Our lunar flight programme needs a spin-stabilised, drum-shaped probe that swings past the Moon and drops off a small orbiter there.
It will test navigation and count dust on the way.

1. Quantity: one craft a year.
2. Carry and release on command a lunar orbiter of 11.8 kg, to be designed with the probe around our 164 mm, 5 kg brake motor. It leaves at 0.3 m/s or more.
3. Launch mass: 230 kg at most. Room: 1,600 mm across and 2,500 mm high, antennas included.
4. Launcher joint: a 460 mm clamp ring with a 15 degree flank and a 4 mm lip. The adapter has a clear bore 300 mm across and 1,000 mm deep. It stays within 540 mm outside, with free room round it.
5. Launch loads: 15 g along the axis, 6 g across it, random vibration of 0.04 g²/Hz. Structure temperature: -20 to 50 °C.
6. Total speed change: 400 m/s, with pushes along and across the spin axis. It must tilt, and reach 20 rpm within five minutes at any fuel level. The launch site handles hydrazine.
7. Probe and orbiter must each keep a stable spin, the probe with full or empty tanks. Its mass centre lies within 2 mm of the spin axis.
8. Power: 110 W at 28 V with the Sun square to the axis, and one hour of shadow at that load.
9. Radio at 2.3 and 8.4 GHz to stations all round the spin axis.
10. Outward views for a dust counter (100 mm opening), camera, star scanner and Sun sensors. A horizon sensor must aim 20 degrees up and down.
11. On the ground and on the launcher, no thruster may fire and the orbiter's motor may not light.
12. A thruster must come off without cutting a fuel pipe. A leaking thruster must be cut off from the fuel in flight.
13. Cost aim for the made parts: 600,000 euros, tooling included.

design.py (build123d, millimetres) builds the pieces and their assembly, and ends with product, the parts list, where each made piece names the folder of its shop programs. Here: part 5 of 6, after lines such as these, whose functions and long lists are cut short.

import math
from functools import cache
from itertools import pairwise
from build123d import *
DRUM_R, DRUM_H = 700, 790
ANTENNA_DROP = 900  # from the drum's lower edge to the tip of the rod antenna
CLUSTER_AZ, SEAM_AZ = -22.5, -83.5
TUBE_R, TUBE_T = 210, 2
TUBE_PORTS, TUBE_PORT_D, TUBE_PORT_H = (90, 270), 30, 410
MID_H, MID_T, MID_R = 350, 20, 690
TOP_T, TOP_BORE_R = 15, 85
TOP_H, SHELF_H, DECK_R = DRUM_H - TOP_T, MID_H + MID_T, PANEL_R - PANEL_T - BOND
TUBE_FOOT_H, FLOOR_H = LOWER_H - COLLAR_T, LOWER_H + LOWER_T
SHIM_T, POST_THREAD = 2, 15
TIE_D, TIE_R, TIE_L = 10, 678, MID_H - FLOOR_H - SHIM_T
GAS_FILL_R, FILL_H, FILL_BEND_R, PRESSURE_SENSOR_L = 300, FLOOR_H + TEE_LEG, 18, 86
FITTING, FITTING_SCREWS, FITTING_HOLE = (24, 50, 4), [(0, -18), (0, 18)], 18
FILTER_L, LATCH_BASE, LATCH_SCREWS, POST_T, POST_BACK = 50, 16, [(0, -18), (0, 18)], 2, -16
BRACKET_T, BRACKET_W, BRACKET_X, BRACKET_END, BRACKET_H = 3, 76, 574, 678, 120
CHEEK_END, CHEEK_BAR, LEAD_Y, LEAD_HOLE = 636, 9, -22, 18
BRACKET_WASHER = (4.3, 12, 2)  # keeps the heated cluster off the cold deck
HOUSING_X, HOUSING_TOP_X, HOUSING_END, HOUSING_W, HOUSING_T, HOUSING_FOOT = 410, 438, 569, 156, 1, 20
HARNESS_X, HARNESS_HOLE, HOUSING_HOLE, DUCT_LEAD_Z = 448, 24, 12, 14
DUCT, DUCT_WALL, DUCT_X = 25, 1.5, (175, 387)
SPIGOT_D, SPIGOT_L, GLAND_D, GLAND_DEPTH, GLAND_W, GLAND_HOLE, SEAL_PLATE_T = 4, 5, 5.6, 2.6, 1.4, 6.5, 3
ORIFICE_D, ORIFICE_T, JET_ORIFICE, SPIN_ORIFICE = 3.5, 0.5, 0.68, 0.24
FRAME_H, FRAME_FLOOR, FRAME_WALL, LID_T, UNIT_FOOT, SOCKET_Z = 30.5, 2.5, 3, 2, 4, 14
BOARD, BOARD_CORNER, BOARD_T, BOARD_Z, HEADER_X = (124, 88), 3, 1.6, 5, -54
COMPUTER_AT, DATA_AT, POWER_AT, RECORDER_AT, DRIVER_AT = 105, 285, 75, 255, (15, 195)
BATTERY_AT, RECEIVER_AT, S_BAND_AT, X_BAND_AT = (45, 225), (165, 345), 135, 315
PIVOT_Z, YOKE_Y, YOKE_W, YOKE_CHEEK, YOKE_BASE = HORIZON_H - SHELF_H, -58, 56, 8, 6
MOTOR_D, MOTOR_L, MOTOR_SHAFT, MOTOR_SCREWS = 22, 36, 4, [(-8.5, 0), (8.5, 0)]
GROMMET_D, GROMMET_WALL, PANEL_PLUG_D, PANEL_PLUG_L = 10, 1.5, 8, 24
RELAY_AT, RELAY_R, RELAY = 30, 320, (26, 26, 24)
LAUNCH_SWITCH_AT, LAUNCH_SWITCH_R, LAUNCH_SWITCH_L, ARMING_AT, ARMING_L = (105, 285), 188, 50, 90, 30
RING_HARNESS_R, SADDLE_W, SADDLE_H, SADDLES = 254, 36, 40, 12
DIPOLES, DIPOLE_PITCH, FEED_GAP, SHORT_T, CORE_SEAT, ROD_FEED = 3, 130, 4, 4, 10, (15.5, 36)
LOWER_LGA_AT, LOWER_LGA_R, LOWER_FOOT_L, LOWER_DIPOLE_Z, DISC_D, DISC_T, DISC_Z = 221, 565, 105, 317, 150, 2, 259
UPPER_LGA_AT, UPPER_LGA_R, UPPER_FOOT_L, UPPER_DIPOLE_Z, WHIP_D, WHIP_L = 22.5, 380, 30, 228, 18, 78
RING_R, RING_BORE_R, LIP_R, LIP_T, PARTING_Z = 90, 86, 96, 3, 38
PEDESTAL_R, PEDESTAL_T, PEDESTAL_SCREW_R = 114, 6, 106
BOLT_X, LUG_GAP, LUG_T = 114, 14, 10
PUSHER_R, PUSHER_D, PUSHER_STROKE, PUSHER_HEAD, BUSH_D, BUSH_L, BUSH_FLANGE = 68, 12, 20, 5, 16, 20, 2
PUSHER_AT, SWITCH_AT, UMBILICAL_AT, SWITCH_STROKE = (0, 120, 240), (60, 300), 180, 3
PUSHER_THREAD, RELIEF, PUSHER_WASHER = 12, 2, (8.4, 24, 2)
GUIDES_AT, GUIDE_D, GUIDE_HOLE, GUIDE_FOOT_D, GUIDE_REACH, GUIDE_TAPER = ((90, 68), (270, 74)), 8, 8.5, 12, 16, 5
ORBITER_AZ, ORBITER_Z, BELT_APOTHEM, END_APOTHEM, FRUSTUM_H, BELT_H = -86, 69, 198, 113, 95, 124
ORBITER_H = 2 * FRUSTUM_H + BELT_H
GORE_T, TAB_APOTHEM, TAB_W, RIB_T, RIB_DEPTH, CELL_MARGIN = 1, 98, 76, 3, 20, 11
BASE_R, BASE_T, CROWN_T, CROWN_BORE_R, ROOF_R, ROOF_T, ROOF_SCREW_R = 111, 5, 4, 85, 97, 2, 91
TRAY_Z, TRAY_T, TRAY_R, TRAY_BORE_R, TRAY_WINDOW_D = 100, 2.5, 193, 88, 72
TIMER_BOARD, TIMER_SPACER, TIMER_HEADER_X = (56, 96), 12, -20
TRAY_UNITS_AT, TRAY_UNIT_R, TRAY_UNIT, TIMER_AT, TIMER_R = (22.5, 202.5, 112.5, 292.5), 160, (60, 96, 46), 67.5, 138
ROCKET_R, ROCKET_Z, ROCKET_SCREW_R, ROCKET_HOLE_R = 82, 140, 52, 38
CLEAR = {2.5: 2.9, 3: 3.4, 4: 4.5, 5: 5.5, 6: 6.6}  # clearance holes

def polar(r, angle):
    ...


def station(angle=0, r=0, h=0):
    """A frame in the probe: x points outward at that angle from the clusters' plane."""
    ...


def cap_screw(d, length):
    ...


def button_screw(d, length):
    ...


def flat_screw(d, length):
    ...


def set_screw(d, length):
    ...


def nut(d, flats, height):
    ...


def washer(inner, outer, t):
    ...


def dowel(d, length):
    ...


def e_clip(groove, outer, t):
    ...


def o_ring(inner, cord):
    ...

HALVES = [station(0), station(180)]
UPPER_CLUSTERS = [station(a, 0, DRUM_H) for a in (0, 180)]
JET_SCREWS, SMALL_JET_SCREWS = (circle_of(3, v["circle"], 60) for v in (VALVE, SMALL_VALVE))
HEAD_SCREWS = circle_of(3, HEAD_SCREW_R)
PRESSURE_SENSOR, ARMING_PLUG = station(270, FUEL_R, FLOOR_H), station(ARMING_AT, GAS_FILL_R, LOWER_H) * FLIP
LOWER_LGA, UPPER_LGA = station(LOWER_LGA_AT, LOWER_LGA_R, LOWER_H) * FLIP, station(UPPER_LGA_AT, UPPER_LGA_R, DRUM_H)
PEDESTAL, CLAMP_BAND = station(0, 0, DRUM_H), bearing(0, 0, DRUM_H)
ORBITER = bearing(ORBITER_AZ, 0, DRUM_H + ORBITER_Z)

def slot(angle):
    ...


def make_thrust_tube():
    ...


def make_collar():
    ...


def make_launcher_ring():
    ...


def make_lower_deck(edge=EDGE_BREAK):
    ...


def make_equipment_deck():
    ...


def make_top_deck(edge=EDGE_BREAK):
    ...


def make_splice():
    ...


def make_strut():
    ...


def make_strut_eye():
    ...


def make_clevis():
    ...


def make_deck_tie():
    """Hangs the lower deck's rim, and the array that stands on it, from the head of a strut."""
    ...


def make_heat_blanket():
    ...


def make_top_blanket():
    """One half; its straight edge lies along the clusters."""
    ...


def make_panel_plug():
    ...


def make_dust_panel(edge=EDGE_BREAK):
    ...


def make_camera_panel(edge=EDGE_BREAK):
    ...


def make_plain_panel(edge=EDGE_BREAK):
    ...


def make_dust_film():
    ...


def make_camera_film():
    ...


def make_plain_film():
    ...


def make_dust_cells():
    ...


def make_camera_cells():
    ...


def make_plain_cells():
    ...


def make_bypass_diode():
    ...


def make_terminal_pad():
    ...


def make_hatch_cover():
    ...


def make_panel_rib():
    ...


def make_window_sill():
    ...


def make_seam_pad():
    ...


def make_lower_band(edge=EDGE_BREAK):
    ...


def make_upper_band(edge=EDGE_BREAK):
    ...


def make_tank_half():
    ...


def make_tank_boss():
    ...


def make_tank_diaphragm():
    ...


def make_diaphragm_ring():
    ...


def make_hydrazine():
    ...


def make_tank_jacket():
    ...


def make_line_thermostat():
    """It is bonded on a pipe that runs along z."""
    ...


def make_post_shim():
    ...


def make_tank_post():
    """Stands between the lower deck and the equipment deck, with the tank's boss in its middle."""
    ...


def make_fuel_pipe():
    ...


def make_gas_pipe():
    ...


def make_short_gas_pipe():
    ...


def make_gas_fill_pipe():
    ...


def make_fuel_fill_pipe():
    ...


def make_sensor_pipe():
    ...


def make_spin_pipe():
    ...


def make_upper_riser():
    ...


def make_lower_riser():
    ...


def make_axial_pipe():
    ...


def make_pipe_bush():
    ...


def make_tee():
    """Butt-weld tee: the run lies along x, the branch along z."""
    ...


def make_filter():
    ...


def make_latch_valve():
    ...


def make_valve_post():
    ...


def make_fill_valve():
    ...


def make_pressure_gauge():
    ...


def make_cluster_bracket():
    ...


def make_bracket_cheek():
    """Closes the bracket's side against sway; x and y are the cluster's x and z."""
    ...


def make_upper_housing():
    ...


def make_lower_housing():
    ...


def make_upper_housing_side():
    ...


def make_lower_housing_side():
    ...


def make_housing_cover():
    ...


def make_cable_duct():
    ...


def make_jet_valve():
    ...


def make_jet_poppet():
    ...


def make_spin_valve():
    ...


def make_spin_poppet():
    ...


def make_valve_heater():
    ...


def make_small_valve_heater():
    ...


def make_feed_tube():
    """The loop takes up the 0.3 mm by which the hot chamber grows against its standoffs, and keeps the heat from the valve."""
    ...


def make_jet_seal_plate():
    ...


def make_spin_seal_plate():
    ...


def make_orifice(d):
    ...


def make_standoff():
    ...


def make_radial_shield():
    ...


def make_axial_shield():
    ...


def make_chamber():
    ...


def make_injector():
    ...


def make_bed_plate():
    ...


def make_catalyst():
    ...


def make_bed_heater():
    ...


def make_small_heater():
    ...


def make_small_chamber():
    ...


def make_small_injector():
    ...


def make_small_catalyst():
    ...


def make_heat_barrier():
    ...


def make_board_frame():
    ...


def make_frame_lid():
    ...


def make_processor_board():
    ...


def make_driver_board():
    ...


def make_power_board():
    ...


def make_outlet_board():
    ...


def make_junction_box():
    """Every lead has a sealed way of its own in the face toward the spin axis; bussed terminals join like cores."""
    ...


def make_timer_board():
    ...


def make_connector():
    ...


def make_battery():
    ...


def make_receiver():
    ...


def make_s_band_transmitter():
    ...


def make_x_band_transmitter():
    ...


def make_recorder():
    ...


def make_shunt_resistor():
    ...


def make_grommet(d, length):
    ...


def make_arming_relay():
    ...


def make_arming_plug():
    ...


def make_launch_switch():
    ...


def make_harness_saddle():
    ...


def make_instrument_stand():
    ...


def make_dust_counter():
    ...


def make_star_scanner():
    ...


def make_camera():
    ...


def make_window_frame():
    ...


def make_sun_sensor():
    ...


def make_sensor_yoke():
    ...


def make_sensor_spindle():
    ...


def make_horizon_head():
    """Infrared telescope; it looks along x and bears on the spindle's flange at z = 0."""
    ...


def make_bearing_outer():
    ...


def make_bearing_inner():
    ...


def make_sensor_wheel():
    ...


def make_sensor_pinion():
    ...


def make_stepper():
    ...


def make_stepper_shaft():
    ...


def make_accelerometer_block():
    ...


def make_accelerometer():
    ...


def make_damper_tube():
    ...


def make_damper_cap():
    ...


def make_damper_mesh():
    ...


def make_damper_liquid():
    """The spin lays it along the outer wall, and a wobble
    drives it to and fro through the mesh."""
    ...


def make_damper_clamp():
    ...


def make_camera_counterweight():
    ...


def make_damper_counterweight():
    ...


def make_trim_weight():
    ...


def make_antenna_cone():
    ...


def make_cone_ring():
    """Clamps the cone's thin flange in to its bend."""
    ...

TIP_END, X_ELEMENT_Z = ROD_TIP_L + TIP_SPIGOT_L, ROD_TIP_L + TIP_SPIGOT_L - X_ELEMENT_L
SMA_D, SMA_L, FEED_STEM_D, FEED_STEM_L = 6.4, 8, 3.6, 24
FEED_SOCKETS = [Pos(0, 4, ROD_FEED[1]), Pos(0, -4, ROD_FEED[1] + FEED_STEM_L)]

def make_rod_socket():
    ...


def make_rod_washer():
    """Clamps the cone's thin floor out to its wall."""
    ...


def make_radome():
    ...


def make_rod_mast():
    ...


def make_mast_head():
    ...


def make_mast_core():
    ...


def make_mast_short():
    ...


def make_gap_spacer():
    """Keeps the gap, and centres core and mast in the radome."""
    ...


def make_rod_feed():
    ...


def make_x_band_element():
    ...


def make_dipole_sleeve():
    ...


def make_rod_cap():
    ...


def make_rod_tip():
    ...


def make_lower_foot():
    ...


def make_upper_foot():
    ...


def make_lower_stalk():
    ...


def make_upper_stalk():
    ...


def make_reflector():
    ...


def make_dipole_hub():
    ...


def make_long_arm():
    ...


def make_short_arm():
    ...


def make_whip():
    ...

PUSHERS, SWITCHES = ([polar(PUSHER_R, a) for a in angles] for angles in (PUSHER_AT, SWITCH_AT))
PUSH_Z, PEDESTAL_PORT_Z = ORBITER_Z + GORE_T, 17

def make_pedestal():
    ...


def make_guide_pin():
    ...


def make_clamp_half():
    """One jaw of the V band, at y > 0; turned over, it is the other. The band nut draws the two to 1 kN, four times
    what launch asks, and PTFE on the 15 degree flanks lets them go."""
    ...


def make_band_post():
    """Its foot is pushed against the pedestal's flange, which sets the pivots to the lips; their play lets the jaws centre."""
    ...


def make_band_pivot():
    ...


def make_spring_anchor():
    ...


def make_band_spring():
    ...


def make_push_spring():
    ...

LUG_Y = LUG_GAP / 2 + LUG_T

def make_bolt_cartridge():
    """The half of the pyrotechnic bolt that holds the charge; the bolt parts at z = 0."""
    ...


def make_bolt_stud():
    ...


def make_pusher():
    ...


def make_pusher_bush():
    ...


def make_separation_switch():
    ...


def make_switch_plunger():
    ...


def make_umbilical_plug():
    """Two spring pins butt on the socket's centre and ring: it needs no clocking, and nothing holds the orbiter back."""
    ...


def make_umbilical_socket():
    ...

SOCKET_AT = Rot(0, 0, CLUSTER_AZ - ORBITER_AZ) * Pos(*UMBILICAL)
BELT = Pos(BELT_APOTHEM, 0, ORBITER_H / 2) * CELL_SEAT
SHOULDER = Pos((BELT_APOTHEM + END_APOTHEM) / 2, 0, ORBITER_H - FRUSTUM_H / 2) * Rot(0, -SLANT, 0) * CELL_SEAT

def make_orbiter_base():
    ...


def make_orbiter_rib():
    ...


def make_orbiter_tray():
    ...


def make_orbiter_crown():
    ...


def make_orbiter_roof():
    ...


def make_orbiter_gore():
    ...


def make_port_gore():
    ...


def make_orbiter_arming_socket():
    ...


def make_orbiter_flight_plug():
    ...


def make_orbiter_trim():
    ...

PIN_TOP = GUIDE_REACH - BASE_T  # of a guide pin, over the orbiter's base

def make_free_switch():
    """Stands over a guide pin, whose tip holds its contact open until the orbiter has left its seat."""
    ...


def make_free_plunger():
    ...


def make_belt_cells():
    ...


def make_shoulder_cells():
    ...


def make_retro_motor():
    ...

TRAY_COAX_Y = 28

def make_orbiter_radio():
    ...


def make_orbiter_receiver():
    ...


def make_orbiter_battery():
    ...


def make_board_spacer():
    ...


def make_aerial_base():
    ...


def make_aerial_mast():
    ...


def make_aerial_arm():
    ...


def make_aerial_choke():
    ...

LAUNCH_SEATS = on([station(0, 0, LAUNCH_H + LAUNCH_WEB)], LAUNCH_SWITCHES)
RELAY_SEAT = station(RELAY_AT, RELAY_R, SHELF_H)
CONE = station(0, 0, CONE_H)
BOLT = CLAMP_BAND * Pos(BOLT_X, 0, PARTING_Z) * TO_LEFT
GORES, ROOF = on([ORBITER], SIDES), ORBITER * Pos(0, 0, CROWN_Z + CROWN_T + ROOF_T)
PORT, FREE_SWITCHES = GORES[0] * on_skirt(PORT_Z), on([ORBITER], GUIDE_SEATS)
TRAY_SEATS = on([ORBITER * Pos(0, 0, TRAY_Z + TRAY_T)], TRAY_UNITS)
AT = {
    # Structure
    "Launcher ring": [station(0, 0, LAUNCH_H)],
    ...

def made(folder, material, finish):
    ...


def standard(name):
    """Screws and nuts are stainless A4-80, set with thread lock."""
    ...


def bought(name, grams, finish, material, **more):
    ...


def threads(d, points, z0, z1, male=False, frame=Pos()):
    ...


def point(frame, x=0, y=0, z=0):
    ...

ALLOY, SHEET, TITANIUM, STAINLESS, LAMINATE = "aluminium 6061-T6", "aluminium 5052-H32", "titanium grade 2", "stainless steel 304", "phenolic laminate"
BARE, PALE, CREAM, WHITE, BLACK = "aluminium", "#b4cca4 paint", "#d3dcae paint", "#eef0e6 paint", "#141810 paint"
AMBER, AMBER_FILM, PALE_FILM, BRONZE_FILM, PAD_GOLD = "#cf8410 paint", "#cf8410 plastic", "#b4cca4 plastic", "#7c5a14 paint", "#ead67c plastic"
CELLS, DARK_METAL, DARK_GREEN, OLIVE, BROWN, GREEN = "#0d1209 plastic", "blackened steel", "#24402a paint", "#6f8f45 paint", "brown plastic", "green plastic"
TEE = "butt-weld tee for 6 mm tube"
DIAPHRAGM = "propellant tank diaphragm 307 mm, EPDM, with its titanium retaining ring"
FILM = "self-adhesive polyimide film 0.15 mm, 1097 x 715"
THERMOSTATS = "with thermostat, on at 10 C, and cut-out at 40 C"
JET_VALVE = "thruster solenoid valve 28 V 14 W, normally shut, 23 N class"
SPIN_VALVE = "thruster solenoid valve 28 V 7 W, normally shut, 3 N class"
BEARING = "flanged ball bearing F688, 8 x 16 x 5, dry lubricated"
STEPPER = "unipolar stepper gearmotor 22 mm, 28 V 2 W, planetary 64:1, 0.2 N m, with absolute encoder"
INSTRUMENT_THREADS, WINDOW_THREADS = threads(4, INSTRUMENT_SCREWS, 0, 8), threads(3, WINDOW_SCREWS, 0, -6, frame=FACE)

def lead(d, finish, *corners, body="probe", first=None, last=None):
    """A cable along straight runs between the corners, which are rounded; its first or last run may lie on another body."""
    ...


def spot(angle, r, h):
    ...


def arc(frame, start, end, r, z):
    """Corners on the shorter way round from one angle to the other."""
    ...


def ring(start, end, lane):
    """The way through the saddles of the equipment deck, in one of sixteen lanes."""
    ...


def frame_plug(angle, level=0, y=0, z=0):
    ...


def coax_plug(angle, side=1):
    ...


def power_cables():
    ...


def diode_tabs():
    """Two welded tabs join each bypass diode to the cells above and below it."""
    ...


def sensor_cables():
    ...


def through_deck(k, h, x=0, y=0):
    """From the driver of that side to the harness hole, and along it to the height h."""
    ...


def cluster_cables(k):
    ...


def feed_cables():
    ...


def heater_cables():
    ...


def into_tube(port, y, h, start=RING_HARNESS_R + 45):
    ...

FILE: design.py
def radio_cables():
    def over(angle, port):
        return [*coax_plug(angle, -1 if angle == S_BAND_AT else 1), *arc(station(), angle - 14, port + 12, RING_HARNESS_R + 50, SHELF_H + 58)]

    found = [lead(3.6, COAX, *over(angle, port), *into_tube(port, 0, 10), *[point(CONE * socket, z=z) for z in (450, SMA_L)])
             for angle, port, socket in zip((S_BAND_AT, X_BAND_AT), TUBE_PORTS, FEED_SOCKETS)]
    found.append(lead(2.2, COAX, point(CONE, z=CORE_SEAT), spot(0, 0, TIP_END - ANTENNA_DROP)))
    found.append(lead(3.6, COAX, *coax_plug(RECEIVER_AT[0], -1), *reversed(coax_plug(S_BAND_AT))))
    feed = [point(UPPER_LGA, z=z) for z in (-150, UPPER_DIPOLE_Z - 2)]
    found.append(lead(3.6, COAX, *coax_plug(RECEIVER_AT[1]), spot(RECEIVER_AT[1] + 8, 315, SHELF_H + 170), *feed))
    down = [point(HALVES[1], r, 0, h) for r, h in ((320, SHELF_H + 45), (HARNESS_X + 8, SHELF_H + 45), (HARNESS_X + 8, 70))]
    return [*found, lead(3.6, COAX, *coax_plug(RECEIVER_AT[1], -1), *ring(RECEIVER_AT[1] - 5, 180, 15), *down, *arc(station(), 200, LOWER_LGA_AT, LOWER_LGA_R, 70),
                         point(LOWER_LGA, z=LOWER_DIPOLE_Z - 2))]


def release_cables():
    def duct(k):
        return [*through_deck(k, DRUM_H + DUCT_LEAD_Z, -8, 0), point(UPPER_CLUSTERS[k], DUCT_X[0] - 22, 0, DUCT_LEAD_Z)]

    loop = [point(CLAMP_BAND, *corner) for corner in ((190, -10, 20), (200, 90, 20), (165, 150, 20), (BOLT_X, 120, PARTING_Z))]
    found = [lead(3, FIRING_WIRE, *duct(0), *loop, point(BOLT, z=LUG_Y + 50), point(BOLT, z=LUG_Y + 32), last="far jaw"),
             lead(3, BUS_WIRE, *duct(1)[:-1], *[point(UPPER_CLUSTERS[1], r, 0, z) for r, z in ((DUCT_X[0], DUCT_LEAD_Z), (130, PEDESTAL_PORT_Z), (PUSHER_R + 9, PEDESTAL_PORT_Z))])]
    for at, port, stack in zip(SWITCHES, TUBE_PORTS, (COMPUTER_AT, DATA_AT)):
        found.append(lead(3, SIGNAL_WIRE, frame_plug(stack)[0], point(slot(stack), -150, 0, SOCKET_Z), *into_tube(port, 8, 0, RING_HARNESS_R + 15),
                          point(PEDESTAL, *at, -200), point(PEDESTAL, *at, PEDESTAL_T - 8)))
    return found


def arming_cables():
    found = []
    for k, (driver, port, seat, side) in enumerate(zip(DRIVER_AT, TUBE_PORTS, LAUNCH_SEATS, (1, -1))):
        found.append(lead(3, FIRING_WIRE, *frame_plug(driver), *ring(driver, port - 12, 10 + k), *into_tube(port, 0, -8, TUBE_R + 30),
                          point(seat, z=200), point(seat, z=LAUNCH_SWITCH_L)))
        floor = arc(station(), ARMING_AT - 70 * side, ARMING_AT - 12 * side, GAS_FILL_R + 25, FLOOR_H + 12)
        found.append(lead(3, FIRING_WIRE, *through_deck(k, FLOOR_H + 12, -6, -5), *floor,
                          *[point(ARMING_PLUG, 0, 3 * side, -ARMING_L - up) for up in (45, 0)]))
    contact, coil = ([point(RELAY_SEAT, x, 0, RELAY[2] + up) for up in (22, 0)] for x in (6, -6))
    return [*found, lead(3, FIRING_WIRE, *frame_plug(DRIVER_AT[0]), *contact),
            lead(2, FIRING_WIRE, *frame_plug(DRIVER_AT[1]), *ring(DRIVER_AT[1], RELAY_AT + 4, 14), *coil)]


def orbiter_cables():
    board, top = TRAY_SEATS[4] * Pos(0, 0, TIMER_SPACER + BOARD_T), TRAY_UNIT[2] + 8

    def to_board(angle, r, z, y=0):
        return [*arc(ORBITER, angle, TIMER_AT, r, z)[:-1], point(board, TIMER_HEADER_X, y, z - TRAY_Z - 20), point(board, TIMER_HEADER_X, y)]

    def wire(d, finish, *corners):
        return lead(d, finish, *corners, body="orbiter")

    def unit(k, x=0, y=0):
        return [point(TRAY_SEATS[k], x, y, top + up) for up in (0, 22)]

    def past_tray(angle):
        return [point(ORBITER, *polar(r, angle), z) for r, z in ((81, 80), (81, 104), (104, 135), (104, 170))]

    def port(y):
        return [point(PORT, 0, y, z) for z in (-20, -42)]

    radio, receiver, first, second = TRAY_UNITS_AT
    socket, switches = ORBITER * SOCKET_AT, [CLUSTER_AZ - ORBITER_AZ + angle for angle, _ in GUIDES_AT]
    found = [wire(2, RETURN_WIRE, *unit(2, 2), *to_board(first - 15, 140, 185, -7)),
             wire(2, POWER_WIRE, *unit(2, -2), *arc(ORBITER, first + 15, second - 15, 135, 185), *unit(3, -2)[::-1]),
             wire(2, POWER_WIRE, *unit(3, 2), *arc(ORBITER, second + 15, radio - 25, 125, 185), *past_tray(radio - 8)[::-1], *port(-4)[::-1]),
             wire(3, FIRING_WIRE, *port(0), *past_tray(radio), *to_board(radio + 15, 112, 185, 4)),
             wire(2, FIRING_WIRE, *port(4), *past_tray(radio + 8), point(ORBITER, *polar(80, radio + 8), 250), *[point(ORBITER, z=ROCKET_Z + ROCKET_R + z) for z in (30, 14)]),
             wire(2.5, BUS_WIRE, *unit(0), *to_board(radio + 15, 140, 190, 7)), wire(2.5, BUS_WIRE, *unit(1), *to_board(receiver - 15, 125, 195, -4)),
             wire(2.5, COAX, *unit(0, 0, -TRAY_COAX_Y), point(ORBITER, 60, 10, 270), point(ORBITER, z=275), point(ROOF, z=-ROOF_T - 8)),
             wire(2.5, COAX, *unit(0, 0, TRAY_COAX_Y), *arc(ORBITER, radio + 25, receiver - 5, 150, 200), *unit(1, 0, TRAY_COAX_Y)[::-1]),
             wire(2.5, BUS_WIRE, point(socket, z=GORE_T + BASE_T + 4), point(socket, z=40), *past_tray(UMBILICAL_AT + CLUSTER_AZ - ORBITER_AZ),
                  *to_board(UMBILICAL_AT + CLUSTER_AZ - ORBITER_AZ - 15, 108, 190, -4)),
             *[wire(2.5, FIRING_WIRE, *[point(switch, z=PIN_TOP + z) for z in (22, 38)], *past_tray(angle), *to_board(angle + 15 * side, 108, 185, 2 * side))
               for switch, angle, side in zip(FREE_SWITCHES, switches, (-1, 1))]]
    for k, gore in enumerate(GORES):
        angle, lane = 22.5 + 45 * k, 112 + 2 * (k % 4)
        for seat, corners, z in ((BELT, [(184, 0, ORBITER_H / 2), (184, 0, 216)], 216), (SHOULDER, [], 220)):
            start = [point(gore * seat), *[point(gore, *corner) for corner in corners]] + ([] if corners else [point(gore * seat, z=-20)])
            found.append(wire(1.2, POWER_WIRE, *start, *to_board(angle, lane, z)[angle == TIMER_AT:]))
    return found


POWER_WIRE, RETURN_WIRE, BUS_WIRE, SIGNAL_WIRE, FIRING_WIRE, COAX = "red rubber", "black rubber", "white rubber", "blue rubber", "yellow rubber", "brown rubber"
HEATING_WIRE = "orange rubber"


# Rails. Each lead has its return core. All meet in the junction box, which also joins the serial line (LINE_A, LINE_B) of the five
# processors, two drivers, outlet board, two receivers, two transmitters, recorder and ground socket: commands and telemetry go by it.
# Array: 32 V, 4.5 A from four panels, each by its own plug, lead and diode into the power board. Ground: 31 V, 5 A by the ground socket.
# Battery: two packs in series through the battery plug, 26.4 V, fused at 10 A; it gives through diodes, and takes 0.5 A at most through
# 9.3 ohm, 0.15 A when full: C/53, where its 22 nickel-metal hydride cells bear C/40 for good; the bus can't lift them over 1.41 V each.
# Bus: 24 to 31 V, 3.3 A on average; the power board switches the two shunt resistors across it from 31 V on.
# The outlet board fuses the receivers and the computer, and switches and fuses the two drivers, two transmitters, data unit with recorder,
# instruments (camera, star scanner, dust counter, accelerometers) and two heater circuits. It reads the bus, the battery's current and its
# two thermistors, and under 23.5 V it sheds all that is switched but the heaters. Each board makes its own 5 V.
# Heaters, on each side 48 W at most and 14 W on average: four tank jackets, six valve heaters, the latch valve's, and 4 W of wire
# on the pipes; each has a thermostat of its own.
# Armed rail, one on each driver board: its outlet after one loop of the arming plug and one launcher switch. It feeds that side's six
# valves (0.5 A at most), six bed heaters (1.1 A) and latch valve; every jet valve shuts when it is cut.
# Driver 1 also steps the horizon sensor's motor and fires the separation bolt (5 A for 20 ms) through the arming relay's contact.
# Driver 2 closes that relay and reads the tank pressure. Sun sensors, horizon sensor with its encoder and the pedestal's two separation
# switches have a lead each to a processor board; the instruments reach theirs through the junction box.
# Orbiter: 12 to 14.4 V, 0.5 A from its cells through the timer board's regulator, or from two packs in series. These give through a diode,
# and take through 20 ohm, 70 mA at most when full: C/43. In the dark, 35 mA from driver 2's supply through the butt connector relieve them.
# The timer board keys the transmitter, and takes the receiver's commands by a core of its lead.
# Its igniter (4 A) lies behind the flight plug, the orbiter's two switches in series, and two transistors; without that plug it is shorted.
# Coaxial leads join the radios to the three antennas. The beds' thermocouples have no inputs on these boards
def cables():
    return [*power_cables(), *sensor_cables(), *[cable for k in range(4) for cable in cluster_cables(k)], *feed_cables(), *heater_cables(),
            *radio_cables(), *release_cables(), *arming_cables(), *orbiter_cables(), *diode_tabs()]


if __name__ == "__main__":
    assembly = Compound(children=[
        *[at * make_launcher_ring() for at in AT["Launcher ring"]],  # Launcher ring
        *[at * make_thrust_tube() for at in AT["Thrust tube"]],  # Thrust tube
        *[at * make_collar() for at in AT["Collar"]],  # Collar
        *[at * make_lower_deck() for at in AT["Lower deck"]],  # Lower deck
        *[at * make_equipment_deck() for at in AT["Equipment deck"]],  # Equipment deck
        *[at * make_top_deck() for at in AT["Top deck"]],  # Top deck
        *[at * cap_screw(5, 16) for at in AT["Collar screw, thread lock"]],  # Collar screw, thread lock
        *[at * make_splice() for at in AT["Splice"]],  # Splice
        *[at * button_screw(4, 12) for at in AT["Splice screw, thread lock"]],  # Splice screw, thread lock
        *[at * make_clevis() for at in AT["Clevis"]],  # Clevis
        *[at * cap_screw(5, 16) for at in AT["Clevis screw"]],  # Clevis screw
        *[at * make_strut() for at in AT["Strut"]],  # Strut
        *[at * make_strut_eye() for at in AT["Strut eye"]],  # Strut eye
        *[at * cap_screw(6, 25) for at in AT["Strut bolt, thread lock"]],  # Strut bolt, thread lock
        *[at * make_deck_tie() for at in AT["Deck tie"]],  # Deck tie
        *[at * washer(CLEAR[5], TIE_D, SHIM_T) for at in AT["Tie shim"]],  # Tie shim
        *[at * cap_screw(5, 35) for at in AT["Upper tie screw"]],  # Upper tie screw
        *[at * cap_screw(5, 25) for at in AT["Lower tie screw"]],  # Lower tie screw
        *[at * make_heat_blanket() for at in AT["Heat blanket"]],  # Heat blanket
        *[at * make_top_blanket() for at in AT["Top blanket"]],  # Top blanket
        *[at * make_dust_panel() for at in AT["Dust panel"]],  # Dust panel
        *[at * make_camera_panel() for at in AT["Camera panel"]],  # Camera panel
        *[at * make_plain_panel() for at in AT["Plain panel"]],  # Plain panel
        *[at * make_dust_film() for at in AT["Dust panel film"]],  # Dust panel film
        *[at * make_camera_film() for at in AT["Camera panel film"]],  # Camera panel film
        *[at * make_plain_film() for at in AT["Plain panel film"]],  # Plain panel film
        *[at * make_dust_cells() for at in AT["Dust panel cells"]],  # Dust panel cells
        *[at * make_camera_cells() for at in AT["Camera panel cells"]],  # Camera panel cells
        *[at * make_plain_cells() for at in AT["Plain panel cells"]],  # Plain panel cells
        *[at * make_bypass_diode() for at in AT["Bypass diode"]],  # Bypass diode
        *[at * make_terminal_pad() for at in AT["Terminal pad"]],  # Terminal pad
        *[at * make_panel_plug() for at in AT["Panel plug"]],  # Panel plug
        *[at * make_hatch_cover() for at in AT["Hatch cover"]],  # Hatch cover
        *[at * make_panel_rib() for at in AT["Panel rib"]],  # Panel rib
        *[at * make_window_sill() for at in AT["Window sill"]],  # Window sill
        *[at * make_seam_pad() for at in AT["Seam pad"]],  # Seam pad
        *[at * make_lower_band() for at in AT["Lower band"]],  # Lower band
        *[at * make_upper_band() for at in AT["Upper band"]],  # Upper band
        *[at * button_screw(4, 12) for at in AT["Rim screw"]],  # Rim screw
        *[at * make_tank_half() for at in AT["Tank half"]],  # Tank half
        *[at * make_tank_boss() for at in AT["Tank boss"]],  # Tank boss
        *[at * make_tank_diaphragm() for at in AT["Tank diaphragm"]],  # Tank diaphragm
        *[at * make_diaphragm_ring() for at in AT["Diaphragm ring"]],  # Diaphragm ring
        *[at * make_tank_jacket() for at in AT["Tank jacket"]],  # Tank jacket
        *[at * make_hydrazine() for at in AT["Hydrazine"]],  # Hydrazine
        *[at * make_tank_post() for at in AT["Tank post"]],  # Tank post
        *[at * make_post_shim() for at in AT["Post shim"]],  # Post shim
        *[at * cap_screw(5, 35) for at in AT["Upper tank screw"]],  # Upper tank screw
        *[at * cap_screw(5, 25) for at in AT["Lower tank screw"]],  # Lower tank screw
        *[at * make_tee() for at in AT["Tank tee"]],  # Tank tee
        *[at * make_tee() for at in AT["Feed tee"]],  # Feed tee
        *[at * make_tee() for at in AT["Service tee"]],  # Service tee
        *[at * make_fuel_pipe() for at in AT["Fuel pipe"]],  # Fuel pipe
        *[at * make_gas_pipe() for at in AT["Gas pipe"]],  # Gas pipe
        *[at * make_short_gas_pipe() for at in AT["Short gas pipe"]],  # Short gas pipe
        *[at * make_gas_fill_pipe() for at in AT["Gas fill pipe"]],  # Gas fill pipe
        *[at * make_fuel_fill_pipe() for at in AT["Fuel fill pipe"]],  # Fuel fill pipe
        *[at * make_sensor_pipe() for at in AT["Sensor pipe"]],  # Sensor pipe
        *[at * make_fill_valve() for at in AT["Fill valve"]],  # Fill valve
        *[at * make_pressure_gauge() for at in AT["Pressure sensor"]],  # Pressure sensor
        *[at * cap_screw(4, 12) for at in AT["Fitting screw"]],  # Fitting screw
        *[at * make_filter() for at in AT["Filter"]],  # Filter
        *[at * make_latch_valve() for at in AT["Latch valve"]],  # Latch valve
        *[at * make_valve_post() for at in AT["Valve post"]],  # Valve post
        *[at * cap_screw(4, 8) for at in AT["Latch screw, thread lock"]],  # Latch screw, thread lock
        *[at * cap_screw(4, 12) for at in AT["Post screw, thread lock"]],  # Post screw, thread lock
        *[at * make_upper_riser() for at in AT["Upper riser"]],  # Upper riser
        *[at * make_lower_riser() for at in AT["Lower riser"]],  # Lower riser
        *[at * make_pipe_bush() for at in AT["Pipe bush"]],  # Pipe bush
        *[at * make_line_thermostat() for at in AT["Line thermostat"]],  # Line thermostat
        *[at * make_cluster_bracket() for at in AT["Cluster bracket"]],  # Cluster bracket
        *[at * make_bracket_cheek() for at in AT["Bracket cheek"]],  # Bracket cheek
        *[at * washer(*BRACKET_WASHER) for at in AT["Bracket washer"]],  # Bracket washer
        *[at * cap_screw(4, 16) for at in AT["Bracket screw, thread lock"]],  # Bracket screw, thread lock
        *[at * make_jet_valve() for at in AT["Jet valve"]],  # Jet valve
        *[at * make_jet_poppet() for at in AT["Jet poppet"]],  # Jet poppet
        *[at * make_spin_valve() for at in AT["Spin valve"]],  # Spin valve
        *[at * make_spin_poppet() for at in AT["Spin poppet"]],  # Spin poppet
        *[at * make_valve_heater() for at in AT["Valve heater"]],  # Valve heater
        *[at * make_small_valve_heater() for at in AT["Small valve heater"]],  # Small valve heater
        *[at * o_ring(SPIGOT_D, 1) for at in AT["Feed seal"]],  # Feed seal
        *[at * make_feed_tube() for at in AT["Feed tube"]],  # Feed tube
        *[at * make_jet_seal_plate() for at in AT["Jet seal plate"]],  # Jet seal plate
        *[at * make_spin_seal_plate() for at in AT["Spin seal plate"]],  # Spin seal plate
        *[at * make_orifice(JET_ORIFICE) for at in AT["Jet orifice"]],  # Jet orifice
        *[at * make_orifice(SPIN_ORIFICE) for at in AT["Spin orifice"]],  # Spin orifice
        *[at * make_chamber() for at in AT["Chamber"]],  # Chamber
        *[at * make_injector() for at in AT["Injector"]],  # Injector
        *[at * make_bed_plate() for at in AT["Bed plate"]],  # Bed plate
        *[at * make_catalyst() for at in AT["Catalyst"]],  # Catalyst
        *[at * make_bed_heater() for at in AT["Bed heater"]],  # Bed heater
        *[at * make_standoff() for at in AT["Standoff"]],  # Standoff
        *[at * make_radial_shield() for at in AT["Radial shield"]],  # Radial shield
        *[at * make_axial_shield() for at in AT["Axial shield"]],  # Axial shield
        *[at * cap_screw(4, 12) for at in AT["Jet screw"]],  # Jet screw
        *[at * make_heat_barrier() for at in AT["Heat barrier"]],  # Heat barrier
        *[at * make_small_injector() for at in AT["Small injector"]],  # Small injector

        *[at * make_small_chamber() for at in AT["Small chamber"]],  # Small chamber
        *[at * make_small_catalyst() for at in AT["Small catalyst"]],  # Small catalyst
        *[at * make_small_heater() for at in AT["Small heater"]],  # Small heater
        *[at * cap_screw(3, 16) for at in AT["Spin jet screw"]],  # Spin jet screw
        *[at * make_tee() for at in AT["Cluster tee"]],  # Cluster tee
        *[at * make_axial_pipe() for at in AT["Axial pipe"]],  # Axial pipe
        *[at * make_spin_pipe() for at in AT["Spin pipe"]],  # Spin pipe
        *[at * make_upper_housing() for at in AT["Upper housing"]],  # Upper housing
        *[at * make_upper_housing_side() for at in AT["Upper housing side"]],  # Upper housing side
        *[at * make_housing_cover() for at in AT["Housing cover"]],  # Housing cover
        *[at * make_lower_housing() for at in AT["Lower housing"]],  # Lower housing
        *[at * make_lower_housing_side() for at in AT["Lower housing side"]],  # Lower housing side
        *[at * button_screw(4, 12) for at in AT["Housing screw, thread lock"]],  # Housing screw, thread lock
        *[at * make_cable_duct() for at in AT["Cable duct"]],  # Cable duct
        *[at * make_board_frame() for at in AT["Board frame"]],  # Board frame
        *[at * make_connector() for at in AT["Connector"]],  # Connector
        *[at * nut(16, 19, 3) for at in AT["Connector nut"]],  # Connector nut
        *[at * make_processor_board() for at in AT["Processor board"]],  # Processor board
        *[at * make_power_board() for at in AT["Power board"]],  # Power board
        *[at * make_outlet_board() for at in AT["Outlet board"]],  # Outlet board
        *[at * make_driver_board() for at in AT["Driver board"]],  # Driver board
        *[at * cap_screw(3, 6) for at in AT["Board screw"]],  # Board screw
        *[at * make_frame_lid() for at in AT["Frame lid"]],  # Frame lid
        *[at * make_junction_box() for at in AT["Junction box"]],  # Junction box
        *[at * cap_screw(4, 100) for at in AT["Long stack screw"]],  # Long stack screw
        *[at * cap_screw(4, 70) for at in AT["Middle stack screw"]],  # Middle stack screw
        *[at * cap_screw(4, 40) for at in AT["Short stack screw"]],  # Short stack screw
        *[at * make_battery() for at in AT["Battery"]],  # Battery
        *[at * make_receiver() for at in AT["Receiver"]],  # Receiver
        *[at * make_s_band_transmitter() for at in AT["S-band transmitter"]],  # S-band transmitter
        *[at * make_x_band_transmitter() for at in AT["X-band transmitter"]],  # X-band transmitter
        *[at * make_recorder() for at in AT["Data recorder"]],  # Data recorder
        *[at * cap_screw(4, 12) for at in AT["Unit screw"]],  # Unit screw
        *[at * make_shunt_resistor() for at in AT["Shunt resistor"]],  # Shunt resistor
        *[at * make_harness_saddle() for at in AT["Harness saddle"]],  # Harness saddle
        *[at * make_grommet(GROMMET_D, TOP_T) for at in AT["Deck grommet"]],  # Deck grommet
        *[at * make_grommet(GROMMET_D, RING_R - RING_BORE_R + 1) for at in AT["Pedestal grommet"]],  # Pedestal grommet
        *[at * make_grommet(TUBE_PORT_D, TUBE_T + 1) for at in AT["Tube grommet"]],  # Tube grommet
        *[at * make_grommet(HARNESS_HOLE, TOP_T) for at in AT["Harness grommet"]],  # Harness grommet
        *[at * make_grommet(HARNESS_HOLE, MID_T) for at in AT["Shelf grommet"]],  # Shelf grommet
        *[at * make_grommet(LEAD_HOLE, BRACKET_T) for at in AT["Bracket grommet"]],  # Bracket grommet
        *[at * make_grommet(HOUSING_HOLE, 2 * HOUSING_T) for at in AT["Housing grommet"]],  # Housing grommet
        *[at * make_arming_plug() for at in AT["Arming plug"]],  # Arming plug
        *[at * make_arming_plug() for at in AT["Battery plug"]],  # Battery plug
        *[at * make_arming_plug() for at in AT["Ground socket"]],  # Ground socket
        *[at * make_arming_relay() for at in AT["Arming relay"]],  # Arming relay
        *[at * make_launch_switch() for at in AT["Launcher switch"]],  # Launcher switch
        *[at * flat_screw(4, 10) for at in AT["Launcher switch screw"]],  # Launcher switch screw
        *[at * make_instrument_stand() for at in AT["Instrument stand"]],  # Instrument stand
        *[at * cap_screw(4, 12) for at in AT["Stand screw, thread lock"]],  # Stand screw, thread lock
        *[at * make_dust_counter() for at in AT["Dust counter"]],  # Dust counter
        *[at * make_star_scanner() for at in AT["Star scanner"]],  # Star scanner
        *[at * make_camera() for at in AT["Navigation camera"]],  # Navigation camera
        *[at * cap_screw(4, 8) for at in AT["Instrument screw, thread lock"]],  # Instrument screw, thread lock
        *[at * make_window_frame() for at in AT["Window frame"]],  # Window frame
        *[at * button_screw(3, 20) for at in AT["Window screw"]],  # Window screw
        *[at * make_sun_sensor() for at in AT["Sun sensor"]],  # Sun sensor
        *[at * cap_screw(4, 12) for at in AT["Sun sensor screw"]],  # Sun sensor screw
        *[at * make_sensor_yoke() for at in AT["Sensor yoke"]],  # Sensor yoke
        *[at * cap_screw(4, 16) for at in AT["Yoke screw"]],  # Yoke screw
        *[at * make_bearing_outer() for at in AT["Bearing outer ring"]],  # Bearing outer ring
        *[at * make_bearing_inner() for at in AT["Bearing inner ring"]],  # Bearing inner ring
        *[at * make_sensor_spindle() for at in AT["Sensor spindle"]],  # Sensor spindle
        *[at * make_horizon_head() for at in AT["Horizon sensor"]],  # Horizon sensor
        *[at * cap_screw(3, 10) for at in AT["Head screw"]],  # Head screw
        *[at * make_sensor_wheel() for at in AT["Sensor wheel"]],  # Sensor wheel
        *[at * make_sensor_pinion() for at in AT["Sensor pinion"]],  # Sensor pinion
        *[at * set_screw(3, 5) for at in AT["Gear set screw, thread lock"]],  # Gear set screw, thread lock
        *[at * dowel(3, 16) for at in AT["Stop pin"]],  # Stop pin
        *[at * make_stepper() for at in AT["Stepper motor"]],  # Stepper motor
        *[at * make_stepper_shaft() for at in AT["Stepper shaft"]],  # Stepper shaft
        *[at * cap_screw(2.5, 12) for at in AT["Motor screw"]],  # Motor screw
        *[at * make_accelerometer_block() for at in AT["Accelerometer block"]],  # Accelerometer block
        *[at * make_accelerometer() for at in AT["Accelerometer"]],  # Accelerometer
        *[at * make_damper_tube() for at in AT["Damper tube"]],  # Damper tube
        *[at * make_damper_cap() for at in AT["Damper cap"]],  # Damper cap
        *[at * button_screw(5, 5) for at in AT["Damper plug"]],  # Damper plug
        *[at * make_damper_mesh() for at in AT["Damper mesh"]],  # Damper mesh
        *[at * make_damper_liquid() for at in AT["Damper liquid"]],  # Damper liquid
        *[at * make_damper_clamp() for at in AT["Damper clamp"]],  # Damper clamp
        *[at * cap_screw(4, 16) for at in AT["Damper foot screw"]],  # Damper foot screw
        *[at * cap_screw(4, 20) for at in AT["Damper clamp screw"]],  # Damper clamp screw
        *[at * make_camera_counterweight() for at in AT["Camera counterweight"]],  # Camera counterweight
        *[at * make_damper_counterweight() for at in AT["Damper counterweight"]],  # Damper counterweight
        *[at * make_trim_weight() for at in AT["Trim weight"]],  # Trim weight
        *[at * cap_screw(4, 20) for at in AT["Weight screw"]],  # Weight screw
        *[at * make_antenna_cone() for at in AT["Antenna cone"]],  # Antenna cone
        *[at * make_cone_ring() for at in AT["Cone ring"]],  # Cone ring
        *[at * cap_screw(4, 10) for at in AT["Cone screw, thread lock"]],  # Cone screw, thread lock
        *[at * make_rod_socket() for at in AT["Rod socket"]],  # Rod socket
        *[at * make_rod_washer() for at in AT["Rod washer"]],  # Rod washer
        *[at * cap_screw(4, 16) for at in AT["Socket screw, thread lock"]],  # Socket screw, thread lock
        *[at * make_rod_mast() for at in AT["Rod mast"]],  # Rod mast
        *[at * make_mast_head() for at in AT["Mast head"]],  # Mast head
        *[at * make_mast_core() for at in AT["Mast core"]],  # Mast core
        *[at * make_mast_short() for at in AT["Mast short"]],  # Mast short
        *[at * make_gap_spacer() for at in AT["Gap spacer"]],  # Gap spacer
        *[at * make_rod_feed() for at in AT["Rod feed"]],  # Rod feed
        *[at * make_dipole_sleeve() for at in AT["Dipole sleeve"]],  # Dipole sleeve
        *[at * make_radome() for at in AT["Radome"]],  # Radome
        *[at * make_rod_cap() for at in AT["Rod cap"]],  # Rod cap
        *[at * make_rod_tip() for at in AT["Rod tip"]],  # Rod tip
        *[at * make_x_band_element() for at in AT["X-band element"]],  # X-band element
        *[at * make_lower_foot() for at in AT["Lower antenna foot"]],  # Lower antenna foot
        *[at * make_upper_foot() for at in AT["Upper antenna foot"]],  # Upper antenna foot
        *[at * cap_screw(4, 12) for at in AT["Foot screw"]],  # Foot screw
        *[at * make_lower_stalk() for at in AT["Lower stalk"]],  # Lower stalk
        *[at * make_upper_stalk() for at in AT["Upper stalk"]],  # Upper stalk
        *[at * make_reflector() for at in AT["Reflector"]],  # Reflector
        *[at * make_dipole_hub() for at in AT["Dipole hub"]],  # Dipole hub
        *[at * make_long_arm() for at in AT["Long dipole arm"]],  # Long dipole arm
        *[at * make_short_arm() for at in AT["Short dipole arm"]],  # Short dipole arm
        *[at * make_whip() for at in AT["Whip"]],  # Whip
        *[at * make_pedestal() for at in AT["Pedestal"]],  # Pedestal
        *[at * cap_screw(5, 16) for at in AT["Pedestal screw"]],  # Pedestal screw
        *[at * make_guide_pin() for at in AT["Guide pin"]],  # Guide pin
        *[at * make_pusher_bush() for at in AT["Pusher bush"]],  # Pusher bush
        *[at * make_push_spring() for at in AT["Push spring"]],  # Push spring
        *[at * make_pusher() for at in AT["Pusher"]],  # Pusher
        *[at * washer(*PUSHER_WASHER) for at in AT["Pusher washer"]],  # Pusher washer
        *[at * nut(8, 13, 6.8) for at in AT["Pusher nut, thread lock"]],  # Pusher nut, thread lock
        *[at * make_separation_switch() for at in AT["Separation switch"]],  # Separation switch
        *[at * make_switch_plunger() for at in AT["Switch plunger"]],  # Switch plunger
        *[at * make_umbilical_plug() for at in AT["Umbilical plug"]],  # Umbilical plug
        *[at * make_band_post() for at in AT["Band post"]],  # Band post
        *[at * cap_screw(5, 20) for at in AT["Band post screw"]],  # Band post screw
        *[at * make_band_pivot() for at in AT["Band pivot"]],  # Band pivot
        *[at * make_clamp_half() for at in AT["Clamp half"]],  # Clamp half
        *[at * e_clip(6, 12, 0.7) for at in AT["Pivot clip"]],  # Pivot clip
        *[at * make_spring_anchor() for at in AT["Spring anchor"]],  # Spring anchor
        *[at * make_band_spring() for at in AT["Band spring"]],  # Band spring
        *[at * make_bolt_cartridge() for at in AT["Separation bolt cartridge"]],  # Separation bolt cartridge
        *[at * make_bolt_stud() for at in AT["Separation bolt stud"]],  # Separation bolt stud
        *[at * nut(6, 10, 3) for at in AT["Keeper nut"]],  # Keeper nut
        *[at * nut(6, 10, 5.2) for at in AT["Band nut"]],  # Band nut
        *[at * make_orbiter_base() for at in AT["Orbiter base"]],  # Orbiter base
        *[at * make_orbiter_rib() for at in AT["Orbiter rib"]],  # Orbiter rib
        *[at * make_orbiter_tray() for at in AT["Orbiter tray"]],  # Orbiter tray
        *[at * make_orbiter_crown() for at in AT["Orbiter crown"]],  # Orbiter crown
        *[at * make_retro_motor() for at in AT["Retro motor"]],  # Retro motor
        *[at * cap_screw(4, 12) for at in AT["Retro motor screw"]],  # Retro motor screw
        *[at * make_umbilical_socket() for at in AT["Umbilical socket"]],  # Umbilical socket
        *[at * make_free_switch() for at in AT["Orbiter switch"]],  # Orbiter switch
        *[at * make_free_plunger() for at in AT["Orbiter switch plunger"]],  # Orbiter switch plunger
        *[at * cap_screw(3, 8) for at in AT["Orbiter switch screw"]],  # Orbiter switch screw
        *[at * make_orbiter_radio() for at in AT["Orbiter radio"]],  # Orbiter radio
        *[at * make_orbiter_receiver() for at in AT["Orbiter receiver"]],  # Orbiter receiver
        *[at * make_orbiter_battery() for at in AT["Orbiter battery"]],  # Orbiter battery
        *[at * make_board_spacer() for at in AT["Board spacer"]],  # Board spacer
        *[at * cap_screw(3, 8) for at in AT["Tray screw, thread lock"]],  # Tray screw, thread lock
        *[at * make_timer_board() for at in AT["Timer board"]],  # Timer board
        *[at * cap_screw(3, 6) for at in AT["Timer screw"]],  # Timer screw
        *[at * make_port_gore() for at in AT["Port gore"]],  # Port gore
        *[at * make_orbiter_gore() for at in AT["Orbiter gore"]],  # Orbiter gore
        *[at * make_orbiter_arming_socket() for at in AT["Orbiter arming socket"]],  # Orbiter arming socket
        *[at * nut(16, 19, 3) for at in AT["Socket nut"]],  # Socket nut
        *[at * make_orbiter_flight_plug() for at in AT["Orbiter flight plug"]],  # Orbiter flight plug
        *[at * make_orbiter_trim() for at in AT["Orbiter trim weight"]],  # Orbiter trim weight
        *[at * make_belt_cells() for at in AT["Belt cells"]],  # Belt cells
        *[at * make_shoulder_cells() for at in AT["Shoulder cells"]],  # Shoulder cells
        *[at * button_screw(3, 6) for at in AT["Gore screw, thread lock"]],  # Gore screw, thread lock
        *[at * make_orbiter_roof() for at in AT["Orbiter roof"]],  # Orbiter roof
        *[at * button_screw(3, 6) for at in AT["Roof screw, thread lock"]],  # Roof screw, thread lock
        *[at * make_aerial_base() for at in AT["Aerial base"]],  # Aerial base
        *[at * make_aerial_mast() for at in AT["Aerial mast"]],  # Aerial mast
        *[at * make_aerial_choke() for at in AT["Aerial choke"]],  # Aerial choke
        *[at * make_aerial_arm() for at in AT["Aerial arm"]],  # Aerial arm
    ])

    product = {
        "name": "Spin-stabilised lunar probe spacecraft with orbiter",
        "yearly": 1,
        "pieces": {
            "Launcher ring": made("launcher_ring", ALLOY, BARE),
            "Thrust tube": made("thrust_tube", ALLOY, BARE),
            "Collar": made("collar", ALLOY, BARE),
            "Lower deck": made("lower_deck", ALLOY, BARE),
            "Equipment deck": made("equipment_deck", ALLOY, BARE),
            "Top deck": made("top_deck", ALLOY, PALE),
            "Collar screw, thread lock": standard("ISO4762 M5x16"),
            "Splice": made("splice", SHEET, BLACK),
            "Splice screw, thread lock": standard("ISO7380 M4x12"),
            "Clevis": made("clevis", ALLOY, BARE),
            "Clevis screw": standard("ISO4762 M5x16"),
            "Strut": made("strut", ALLOY, BLACK),
            "Strut eye": made("strut_eye", ALLOY, BARE),
            "Strut bolt, thread lock": standard("ISO4762 M6x25"),
            "Deck tie": made("deck_tie", ALLOY, BARE),
            "Tie shim": bought("laminated peel shim 5.5 x 10 x 2, layers of 0.05", 0.3, BARE, "aluminium"),
            "Upper tie screw": standard("ISO4762 M5x35"),
            "Lower tie screw": standard("ISO4762 M5x25"),
            "Heat blanket": made("heat_blanket", "PET", AMBER_FILM),
            "Top blanket": made("top_blanket", "PET", PALE_FILM),
            "Dust panel": made("dust_panel", SHEET, AMBER),
            "Camera panel": made("camera_panel", SHEET, AMBER),
            "Plain panel": made("plain_panel", SHEET, AMBER),
            "Dust panel film": bought(FILM, 165, AMBER_FILM, "polyimide"),
            "Camera panel film": bought(FILM, 165, AMBER_FILM, "polyimide"),
            "Plain panel film": bought(FILM, 165, AMBER_FILM, "polyimide"),
            "Dust panel cells": bought("silicon solar cell strings, 20 x 20 mm cells of 16 % efficiency with cover glass, 32 V 112 W", 900, CELLS, "glass"),
            "Camera panel cells": bought("silicon solar cell strings, 20 x 20 mm cells of 16 % efficiency with cover glass, 32 V 110 W", 880, CELLS, "glass"),
            "Plain panel cells": bought("silicon solar cell strings, 20 x 20 mm cells of 16 % efficiency with cover glass, 32 V 121 W", 970, CELLS, "glass"),
            "Bypass diode": bought("flat solar bypass diode 60 V 1 A", 0.4, PAD_GOLD, "glass"),
            "Terminal pad": made("terminal_pad", "copper", "silver"),
            "Panel plug": bought("feed-through socket with keyed plug, 2 ways 5 A", 6, "nickel", "aluminium"),
            "Hatch cover": made("hatch_cover", SHEET, BLACK),
            "Panel rib": made("panel_rib", SHEET, CREAM),
            "Window sill": made("window_sill", SHEET, CREAM),
            "Seam pad": bought("self-adhesive silicone pad 40 x 20 x 8", 7, "grey rubber", "silicone"),
            "Lower band": made("lower_band", SHEET, AMBER),
            "Upper band": made("upper_band", SHEET, WHITE),
            "Rim screw": standard("ISO7380 M4x12"),
            "Tank half": made("tank_half", TITANIUM, "titanium"),
            "Tank boss": made("tank_boss", TITANIUM, "titanium"),
            "Tank diaphragm": bought(DIAPHRAGM, 230, "black rubber", "rubber EPDM"),
            "Diaphragm ring": bought(DIAPHRAGM, 150, "titanium", TITANIUM),
            "Tank jacket": bought(f"tank heater jacket 28 V 4.5 W {THERMOSTATS}, under ten layers of foil", 80, AMBER_FILM, "PET"),
            "Hydrazine": bought("hydrazine, monopropellant grade, 10.4 litres", 10500, "#bcd6e0 plastic", "liquid hydrazine"),
            "Tank post": made("tank_post", ALLOY, BARE),
            "Post shim": bought("laminated peel shim 15 x 50 x 2, layers of 0.05", 3.8, BARE, "aluminium"),
            "Upper tank screw": standard("ISO4762 M5x35"),
            "Lower tank screw": standard("ISO4762 M5x25"),
            "Tank tee": bought(TEE, 9, "titanium", TITANIUM),
            "Feed tee": bought(TEE, 9, "titanium", TITANIUM),
            "Service tee": bought(TEE, 9, "titanium", TITANIUM),
            "Fuel pipe": made("fuel_pipe", TITANIUM, "titanium"),
            "Gas pipe": made("gas_pipe", TITANIUM, "titanium"),
            "Short gas pipe": made("short_gas_pipe", TITANIUM, "titanium"),
            "Gas fill pipe": made("gas_fill_pipe", TITANIUM, "titanium"),
            "Fuel fill pipe": made("fuel_fill_pipe", TITANIUM, "titanium"),
            "Sensor pipe": made("sensor_pipe", TITANIUM, "titanium"),
            "Fill valve": bought("flanged fill and drain valve with cap, 6 mm weld stub, 40 bar", 60, "titanium", TITANIUM),
            "Pressure sensor": bought("flanged pressure transducer 0 to 25 bar, 28 V, 5 V out, 6 mm weld stub", 120, "titanium", TITANIUM),
            "Fitting screw": standard("ISO4762 M4x12"),
            "Filter": bought("in-line propellant filter 10 micron, 6 mm weld stubs", 60, "titanium", TITANIUM),
            "Latch valve": bought("torque-motor latch valve 28 V 15 W, 6 mm weld stubs", 340, "titanium", TITANIUM, threads=threads(4, LATCH_SCREWS, -LATCH_BASE, 8 - LATCH_BASE)),
            "Valve post": made("valve_post", SHEET, BARE),
            "Latch screw, thread lock": standard("ISO4762 M4x8"),
            "Post screw, thread lock": standard("ISO4762 M4x12"),
            "Upper riser": made("upper_riser", TITANIUM, "titanium"),
            "Lower riser": made("lower_riser", TITANIUM, "titanium"),
            "Pipe bush": made("pipe_bush", LAMINATE, BROWN),
            "Line thermostat": bought(f"terminal block for pipe heating wire, 28 V 1 A, {THERMOSTATS}", 7, "nickel", "aluminium"),
            "Cluster bracket": made("cluster_bracket", SHEET, BLACK),
            "Bracket cheek": made("bracket_cheek", SHEET, BLACK),
            "Bracket washer": bought("glass-epoxy insulating washer 4.3 x 12 x 2", 0.4, GREEN, "FR4"),
            "Bracket screw, thread lock": standard("ISO4762 M4x16"),
            "Jet valve": bought(JET_VALVE, 190, DARK_METAL, TITANIUM, threads=threads(4, JET_SCREWS, 0, -7)),
            "Jet poppet": bought(JET_VALVE, 7, "stainless steel", STAINLESS),
            "Spin valve": bought(SPIN_VALVE, 75, DARK_METAL, TITANIUM, threads=threads(3, SMALL_JET_SCREWS, 0, -7)),
            "Spin poppet": bought(SPIN_VALVE, 5, "stainless steel", STAINLESS),
            "Valve heater": bought(f"foil heater disc 28 V 5 W {THERMOSTATS}", 5, AMBER_FILM, "aluminium"),
            "Small valve heater": bought(f"foil heater disc 28 V 2 W {THERMOSTATS}", 3, AMBER_FILM, "aluminium"),
            "Feed seal": {"bought": "ORING 4x1", "material": "rubber EPDM"},
            "Feed tube": made("feed_tube", STAINLESS, "stainless steel"),
            "Jet seal plate": made("jet_seal_plate", STAINLESS, "stainless steel"),
            "Spin seal plate": made("spin_seal_plate", STAINLESS, "stainless steel"),
            "Jet orifice": bought("laser-drilled orifice disc 3.5 x 0.5, bore 0.68", 0.04, "stainless steel", STAINLESS),
            "Spin orifice": bought("laser-drilled orifice disc 3.5 x 0.5, bore 0.24", 0.04, "stainless steel", STAINLESS),
            "Chamber": made("chamber", STAINLESS, DARK_METAL),
            "Injector": made("injector", STAINLESS, DARK_METAL),
            "Bed plate": made("bed_plate", STAINLESS, "stainless steel"),
            "Catalyst": bought("iridium on alumina catalyst, fine and coarse beds between 40-mesh screens", 16, "dark grey plastic", "ceramic"),
            "Bed heater": bought("clamp-on sheathed band heater 28 V 6 W with thermocouple", 14, "brass", STAINLESS),
            "Standoff": made("standoff", STAINLESS, "stainless steel"),
            "Radial shield": made("radial_shield", STAINLESS, "gold"),
            "Axial shield": made("axial_shield", STAINLESS, "gold"),
            "Jet screw": standard("ISO4762 M4x12"),
            "Heat barrier": made("heat_barrier", STAINLESS, DARK_METAL),
            "Small injector": made("small_injector", STAINLESS, DARK_METAL),
            "Small chamber": made("small_chamber", STAINLESS, DARK_METAL),
            "Small catalyst": bought("iridium on alumina catalyst between 40-mesh screens", 2, "dark grey plastic", "ceramic"),
            "Small heater": bought("clamp-on sheathed band heater 28 V 3 W with thermocouple", 8, "brass", STAINLESS),
            "Spin jet screw": standard("ISO4762 M3x16"),
            "Cluster tee": bought(TEE, 9, "titanium", TITANIUM),
            "Axial pipe": made("axial_pipe", TITANIUM, "titanium"),
            "Spin pipe": made("spin_pipe", TITANIUM, "titanium"),
            "Upper housing": made("upper_housing", SHEET, CREAM),
            "Upper housing side": made("upper_housing_side", SHEET, CREAM),
            "Housing cover": made("housing_cover", SHEET, WHITE),
            "Lower housing": made("lower_housing", SHEET, BLACK),
            "Lower housing side": made("lower_housing_side", SHEET, BLACK),
            "Housing screw, thread lock": standard("ISO7380 M4x12"),
            "Cable duct": made("cable_duct", "aluminium 6063-T6", BLACK),
            "Board frame": made("board_frame", ALLOY, BLACK),
            "Connector": bought("keyed circular connector M16, 24 ways 4 A, with its mating plug", 32, "nickel", "aluminium", threads=threads(16, [(0, 0)], 0, -8, male=True)),
            "Connector nut": bought("connector lock nut M16 x 1, 19 across flats", 2, "nickel", "brass C360", threads=threads(16, [(0, 0)], 0, 3)),
            "Processor board": made("processor_board", "FR4", GREEN),
            "Power board": made("power_board", "FR4", GREEN),
            "Outlet board": made("outlet_board", "FR4", GREEN),
            "Driver board": made("driver_board", "FR4", GREEN),
            "Board screw": standard("ISO4762 M3x6"),
            "Frame lid": made("frame_lid", SHEET, BLACK),
            "Junction box": bought("terminal junction box, 42 ways, bussed modules 28 V 15 A", 420, BLACK, "aluminium"),
            "Long stack screw": standard("ISO4762 M4x100"),
            "Middle stack screw": standard("ISO4762 M4x70"),
            "Short stack screw": standard("ISO4762 M4x40"),
            "Battery": bought("nickel-metal hydride battery pack 13.2 V 8 Ah, 11 sealed prismatic cells, with thermistor and keyed plug", 4800, BLACK, "aluminium"),
            "Receiver": bought("S-band command receiver with two-way combiner 28 V 4 W", 2600, "gold", "aluminium"),
            "S-band transmitter": bought("S-band transmitter with diplexer 28 V 14 W", 3200, BLACK, "aluminium"),
            "X-band transmitter": bought("X-band transmitter 28 V 18 W", 3400, BLACK, "aluminium"),
            "Data recorder": bought("bubble-memory data recorder 28 V 4 W", 2200, BLACK, "aluminium"),
            "Unit screw": standard("ISO4762 M4x12"),
            "Shunt resistor": bought("foil shunt resistor 12 ohm 90 W on an aluminium plate 200 x 380", 228, PALE, "aluminium"),
            "Harness saddle": bought("adhesive cable saddle with lid, 36 x 40", 5, WHITE, "PA6"),
            "Deck grommet": bought("silicone cable bush for a 10 mm hole, 15 long", 1, "grey rubber", "silicone"),
            "Pedestal grommet": bought("silicone cable bush for a 10 mm hole, 5 long", 1, "grey rubber", "silicone"),
            "Tube grommet": bought("silicone cable bush for a 30 mm hole, 3 long", 1.2, "grey rubber", "silicone"),
            "Harness grommet": bought("silicone cable bush for a 24 mm hole, 15 long", 2.5, "grey rubber", "silicone"),
            "Shelf grommet": bought("silicone cable bush for a 24 mm hole, 20 long", 3, "grey rubber", "silicone"),
            "Bracket grommet": bought("silicone cable bush for an 18 mm hole, 3 long", 0.7, "grey rubber", "silicone"),
            "Housing grommet": bought("silicone cable bush for a 12 mm hole, 2 long", 0.4, "grey rubber", "silicone"),
            "Arming plug": bought("flanged arming socket with its keyed flight plug, two loops of 10 A", 40, "nickel", "aluminium"),
            "Battery plug": bought("flanged battery isolating socket with its keyed flight plug, one loop of 15 A", 40, "nickel", "aluminium"),
            "Ground socket": bought("flanged umbilical socket with its cap, 7 ways 7 A, keyed", 40, "nickel", "aluminium"),
            "Arming relay": bought("sealed relay, coil 28 V 320 ohm, contact 10 A, normally open", 45, "nickel", STAINLESS),
            "Launcher switch": bought("sealed flanged plunger switch 28 V 10 A, closed when free", 60, "stainless steel", STAINLESS, threads=threads(4, FITTING_SCREWS, 0, 6)),
            "Launcher switch screw": standard("ISO10642 M4x10"),
            "Instrument stand": made("instrument_stand", SHEET, BLACK),
            "Stand screw, thread lock": standard("ISO4762 M4x12"),
            "Dust counter": bought("impact-ionisation dust counter 28 V 2 W, 100 mm opening", 600, "#5a300c paint", "aluminium", threads=INSTRUMENT_THREADS + WINDOW_THREADS),
            "Star scanner": bought("slit star scanner with baffle 28 V 2 W", 2200, BLACK, "aluminium", threads=INSTRUMENT_THREADS + WINDOW_THREADS),
            "Navigation camera": bought("navigation camera with two CCD detectors 28 V 6 W", 2400, "#7a4a10 paint", "aluminium", threads=INSTRUMENT_THREADS),
            "Instrument screw, thread lock": standard("ISO4762 M4x8"),
            "Window frame": made("window_frame", ALLOY, BARE),
            "Window screw": standard("ISO7380 M3x20"),
            "Sun sensor": bought("slit Sun sensor, spin pulse and aspect angle, 5 V", 250, BLACK, "aluminium"),
            "Sun sensor screw": standard("ISO4762 M4x12"),
            "Sensor yoke": made("sensor_yoke", ALLOY, BLACK),
            "Yoke screw": standard("ISO4762 M4x16"),
            "Bearing outer ring": bought(BEARING, 3, "stainless steel", "stainless steel 420"),
            "Bearing inner ring": bought(BEARING, 1.5, "stainless steel", "stainless steel 420"),
            "Sensor spindle": made("sensor_spindle", "stainless steel 303", "stainless steel"),
            "Horizon sensor": bought("infrared horizon sensor telescope 5 V 0.5 W", 260, "gold", "aluminium", threads=threads(3, HEAD_SCREWS, 0, -8)),
            "Head screw": standard("ISO4762 M3x10"),
            "Sensor wheel": made("sensor_wheel", "phosphor bronze", "bronze"),
            "Sensor pinion": made("sensor_pinion", "stainless steel 303", "stainless steel"),
            "Gear set screw, thread lock": standard("ISO4026 M3x5"),
            "Stop pin": standard("ISO2338 3x16"),
            "Stepper motor": bought(STEPPER, 70, "stainless steel", STAINLESS, threads=threads(2.5, MOTOR_SCREWS, -YOKE_CHEEK, -YOKE_CHEEK - 5)),
            "Stepper shaft": bought(STEPPER, 4, "stainless steel", STAINLESS),
            "Motor screw": standard("ISO4762 M2.5x12"),
            "Accelerometer block": made("accelerometer_block", ALLOY, BARE),
            "Accelerometer": bought("servo accelerometer with M5 stud, 28 V, 5 V out", 50, "stainless steel", STAINLESS, threads=threads(5, [(0, 0)], 0, -6, male=True)),
            "Damper tube": made("damper_tube", ALLOY, BARE),
            "Damper cap": made("damper_cap", ALLOY, BARE),
            "Damper plug": bought("sealing screw M5 x 5 with a ring under its head", 2, "stainless steel", STAINLESS, threads=threads(5, [(0, 0)], 0, -5, male=True)),
            "Damper mesh": bought("rimmed pack of stainless wire mesh, 36.8 x 6, 60 % open", 10, "stainless steel", STAINLESS),
            "Damper liquid": bought("silicone damping oil 5 cSt, 202 ml", 186, "#bcd6e0 plastic", "silicone oil"),
            "Damper clamp": made("damper_clamp", ALLOY, BARE),
            "Damper foot screw": standard("ISO4762 M4x16"),
            "Damper clamp screw": standard("ISO4762 M4x20"),
            "Camera counterweight": made("camera_counterweight", STAINLESS, "stainless steel"),
            "Damper counterweight": made("damper_counterweight", STAINLESS, "stainless steel"),
            "Trim weight": made("trim_weight", STAINLESS, "stainless steel"),
            "Weight screw": standard("ISO4762 M4x20"),
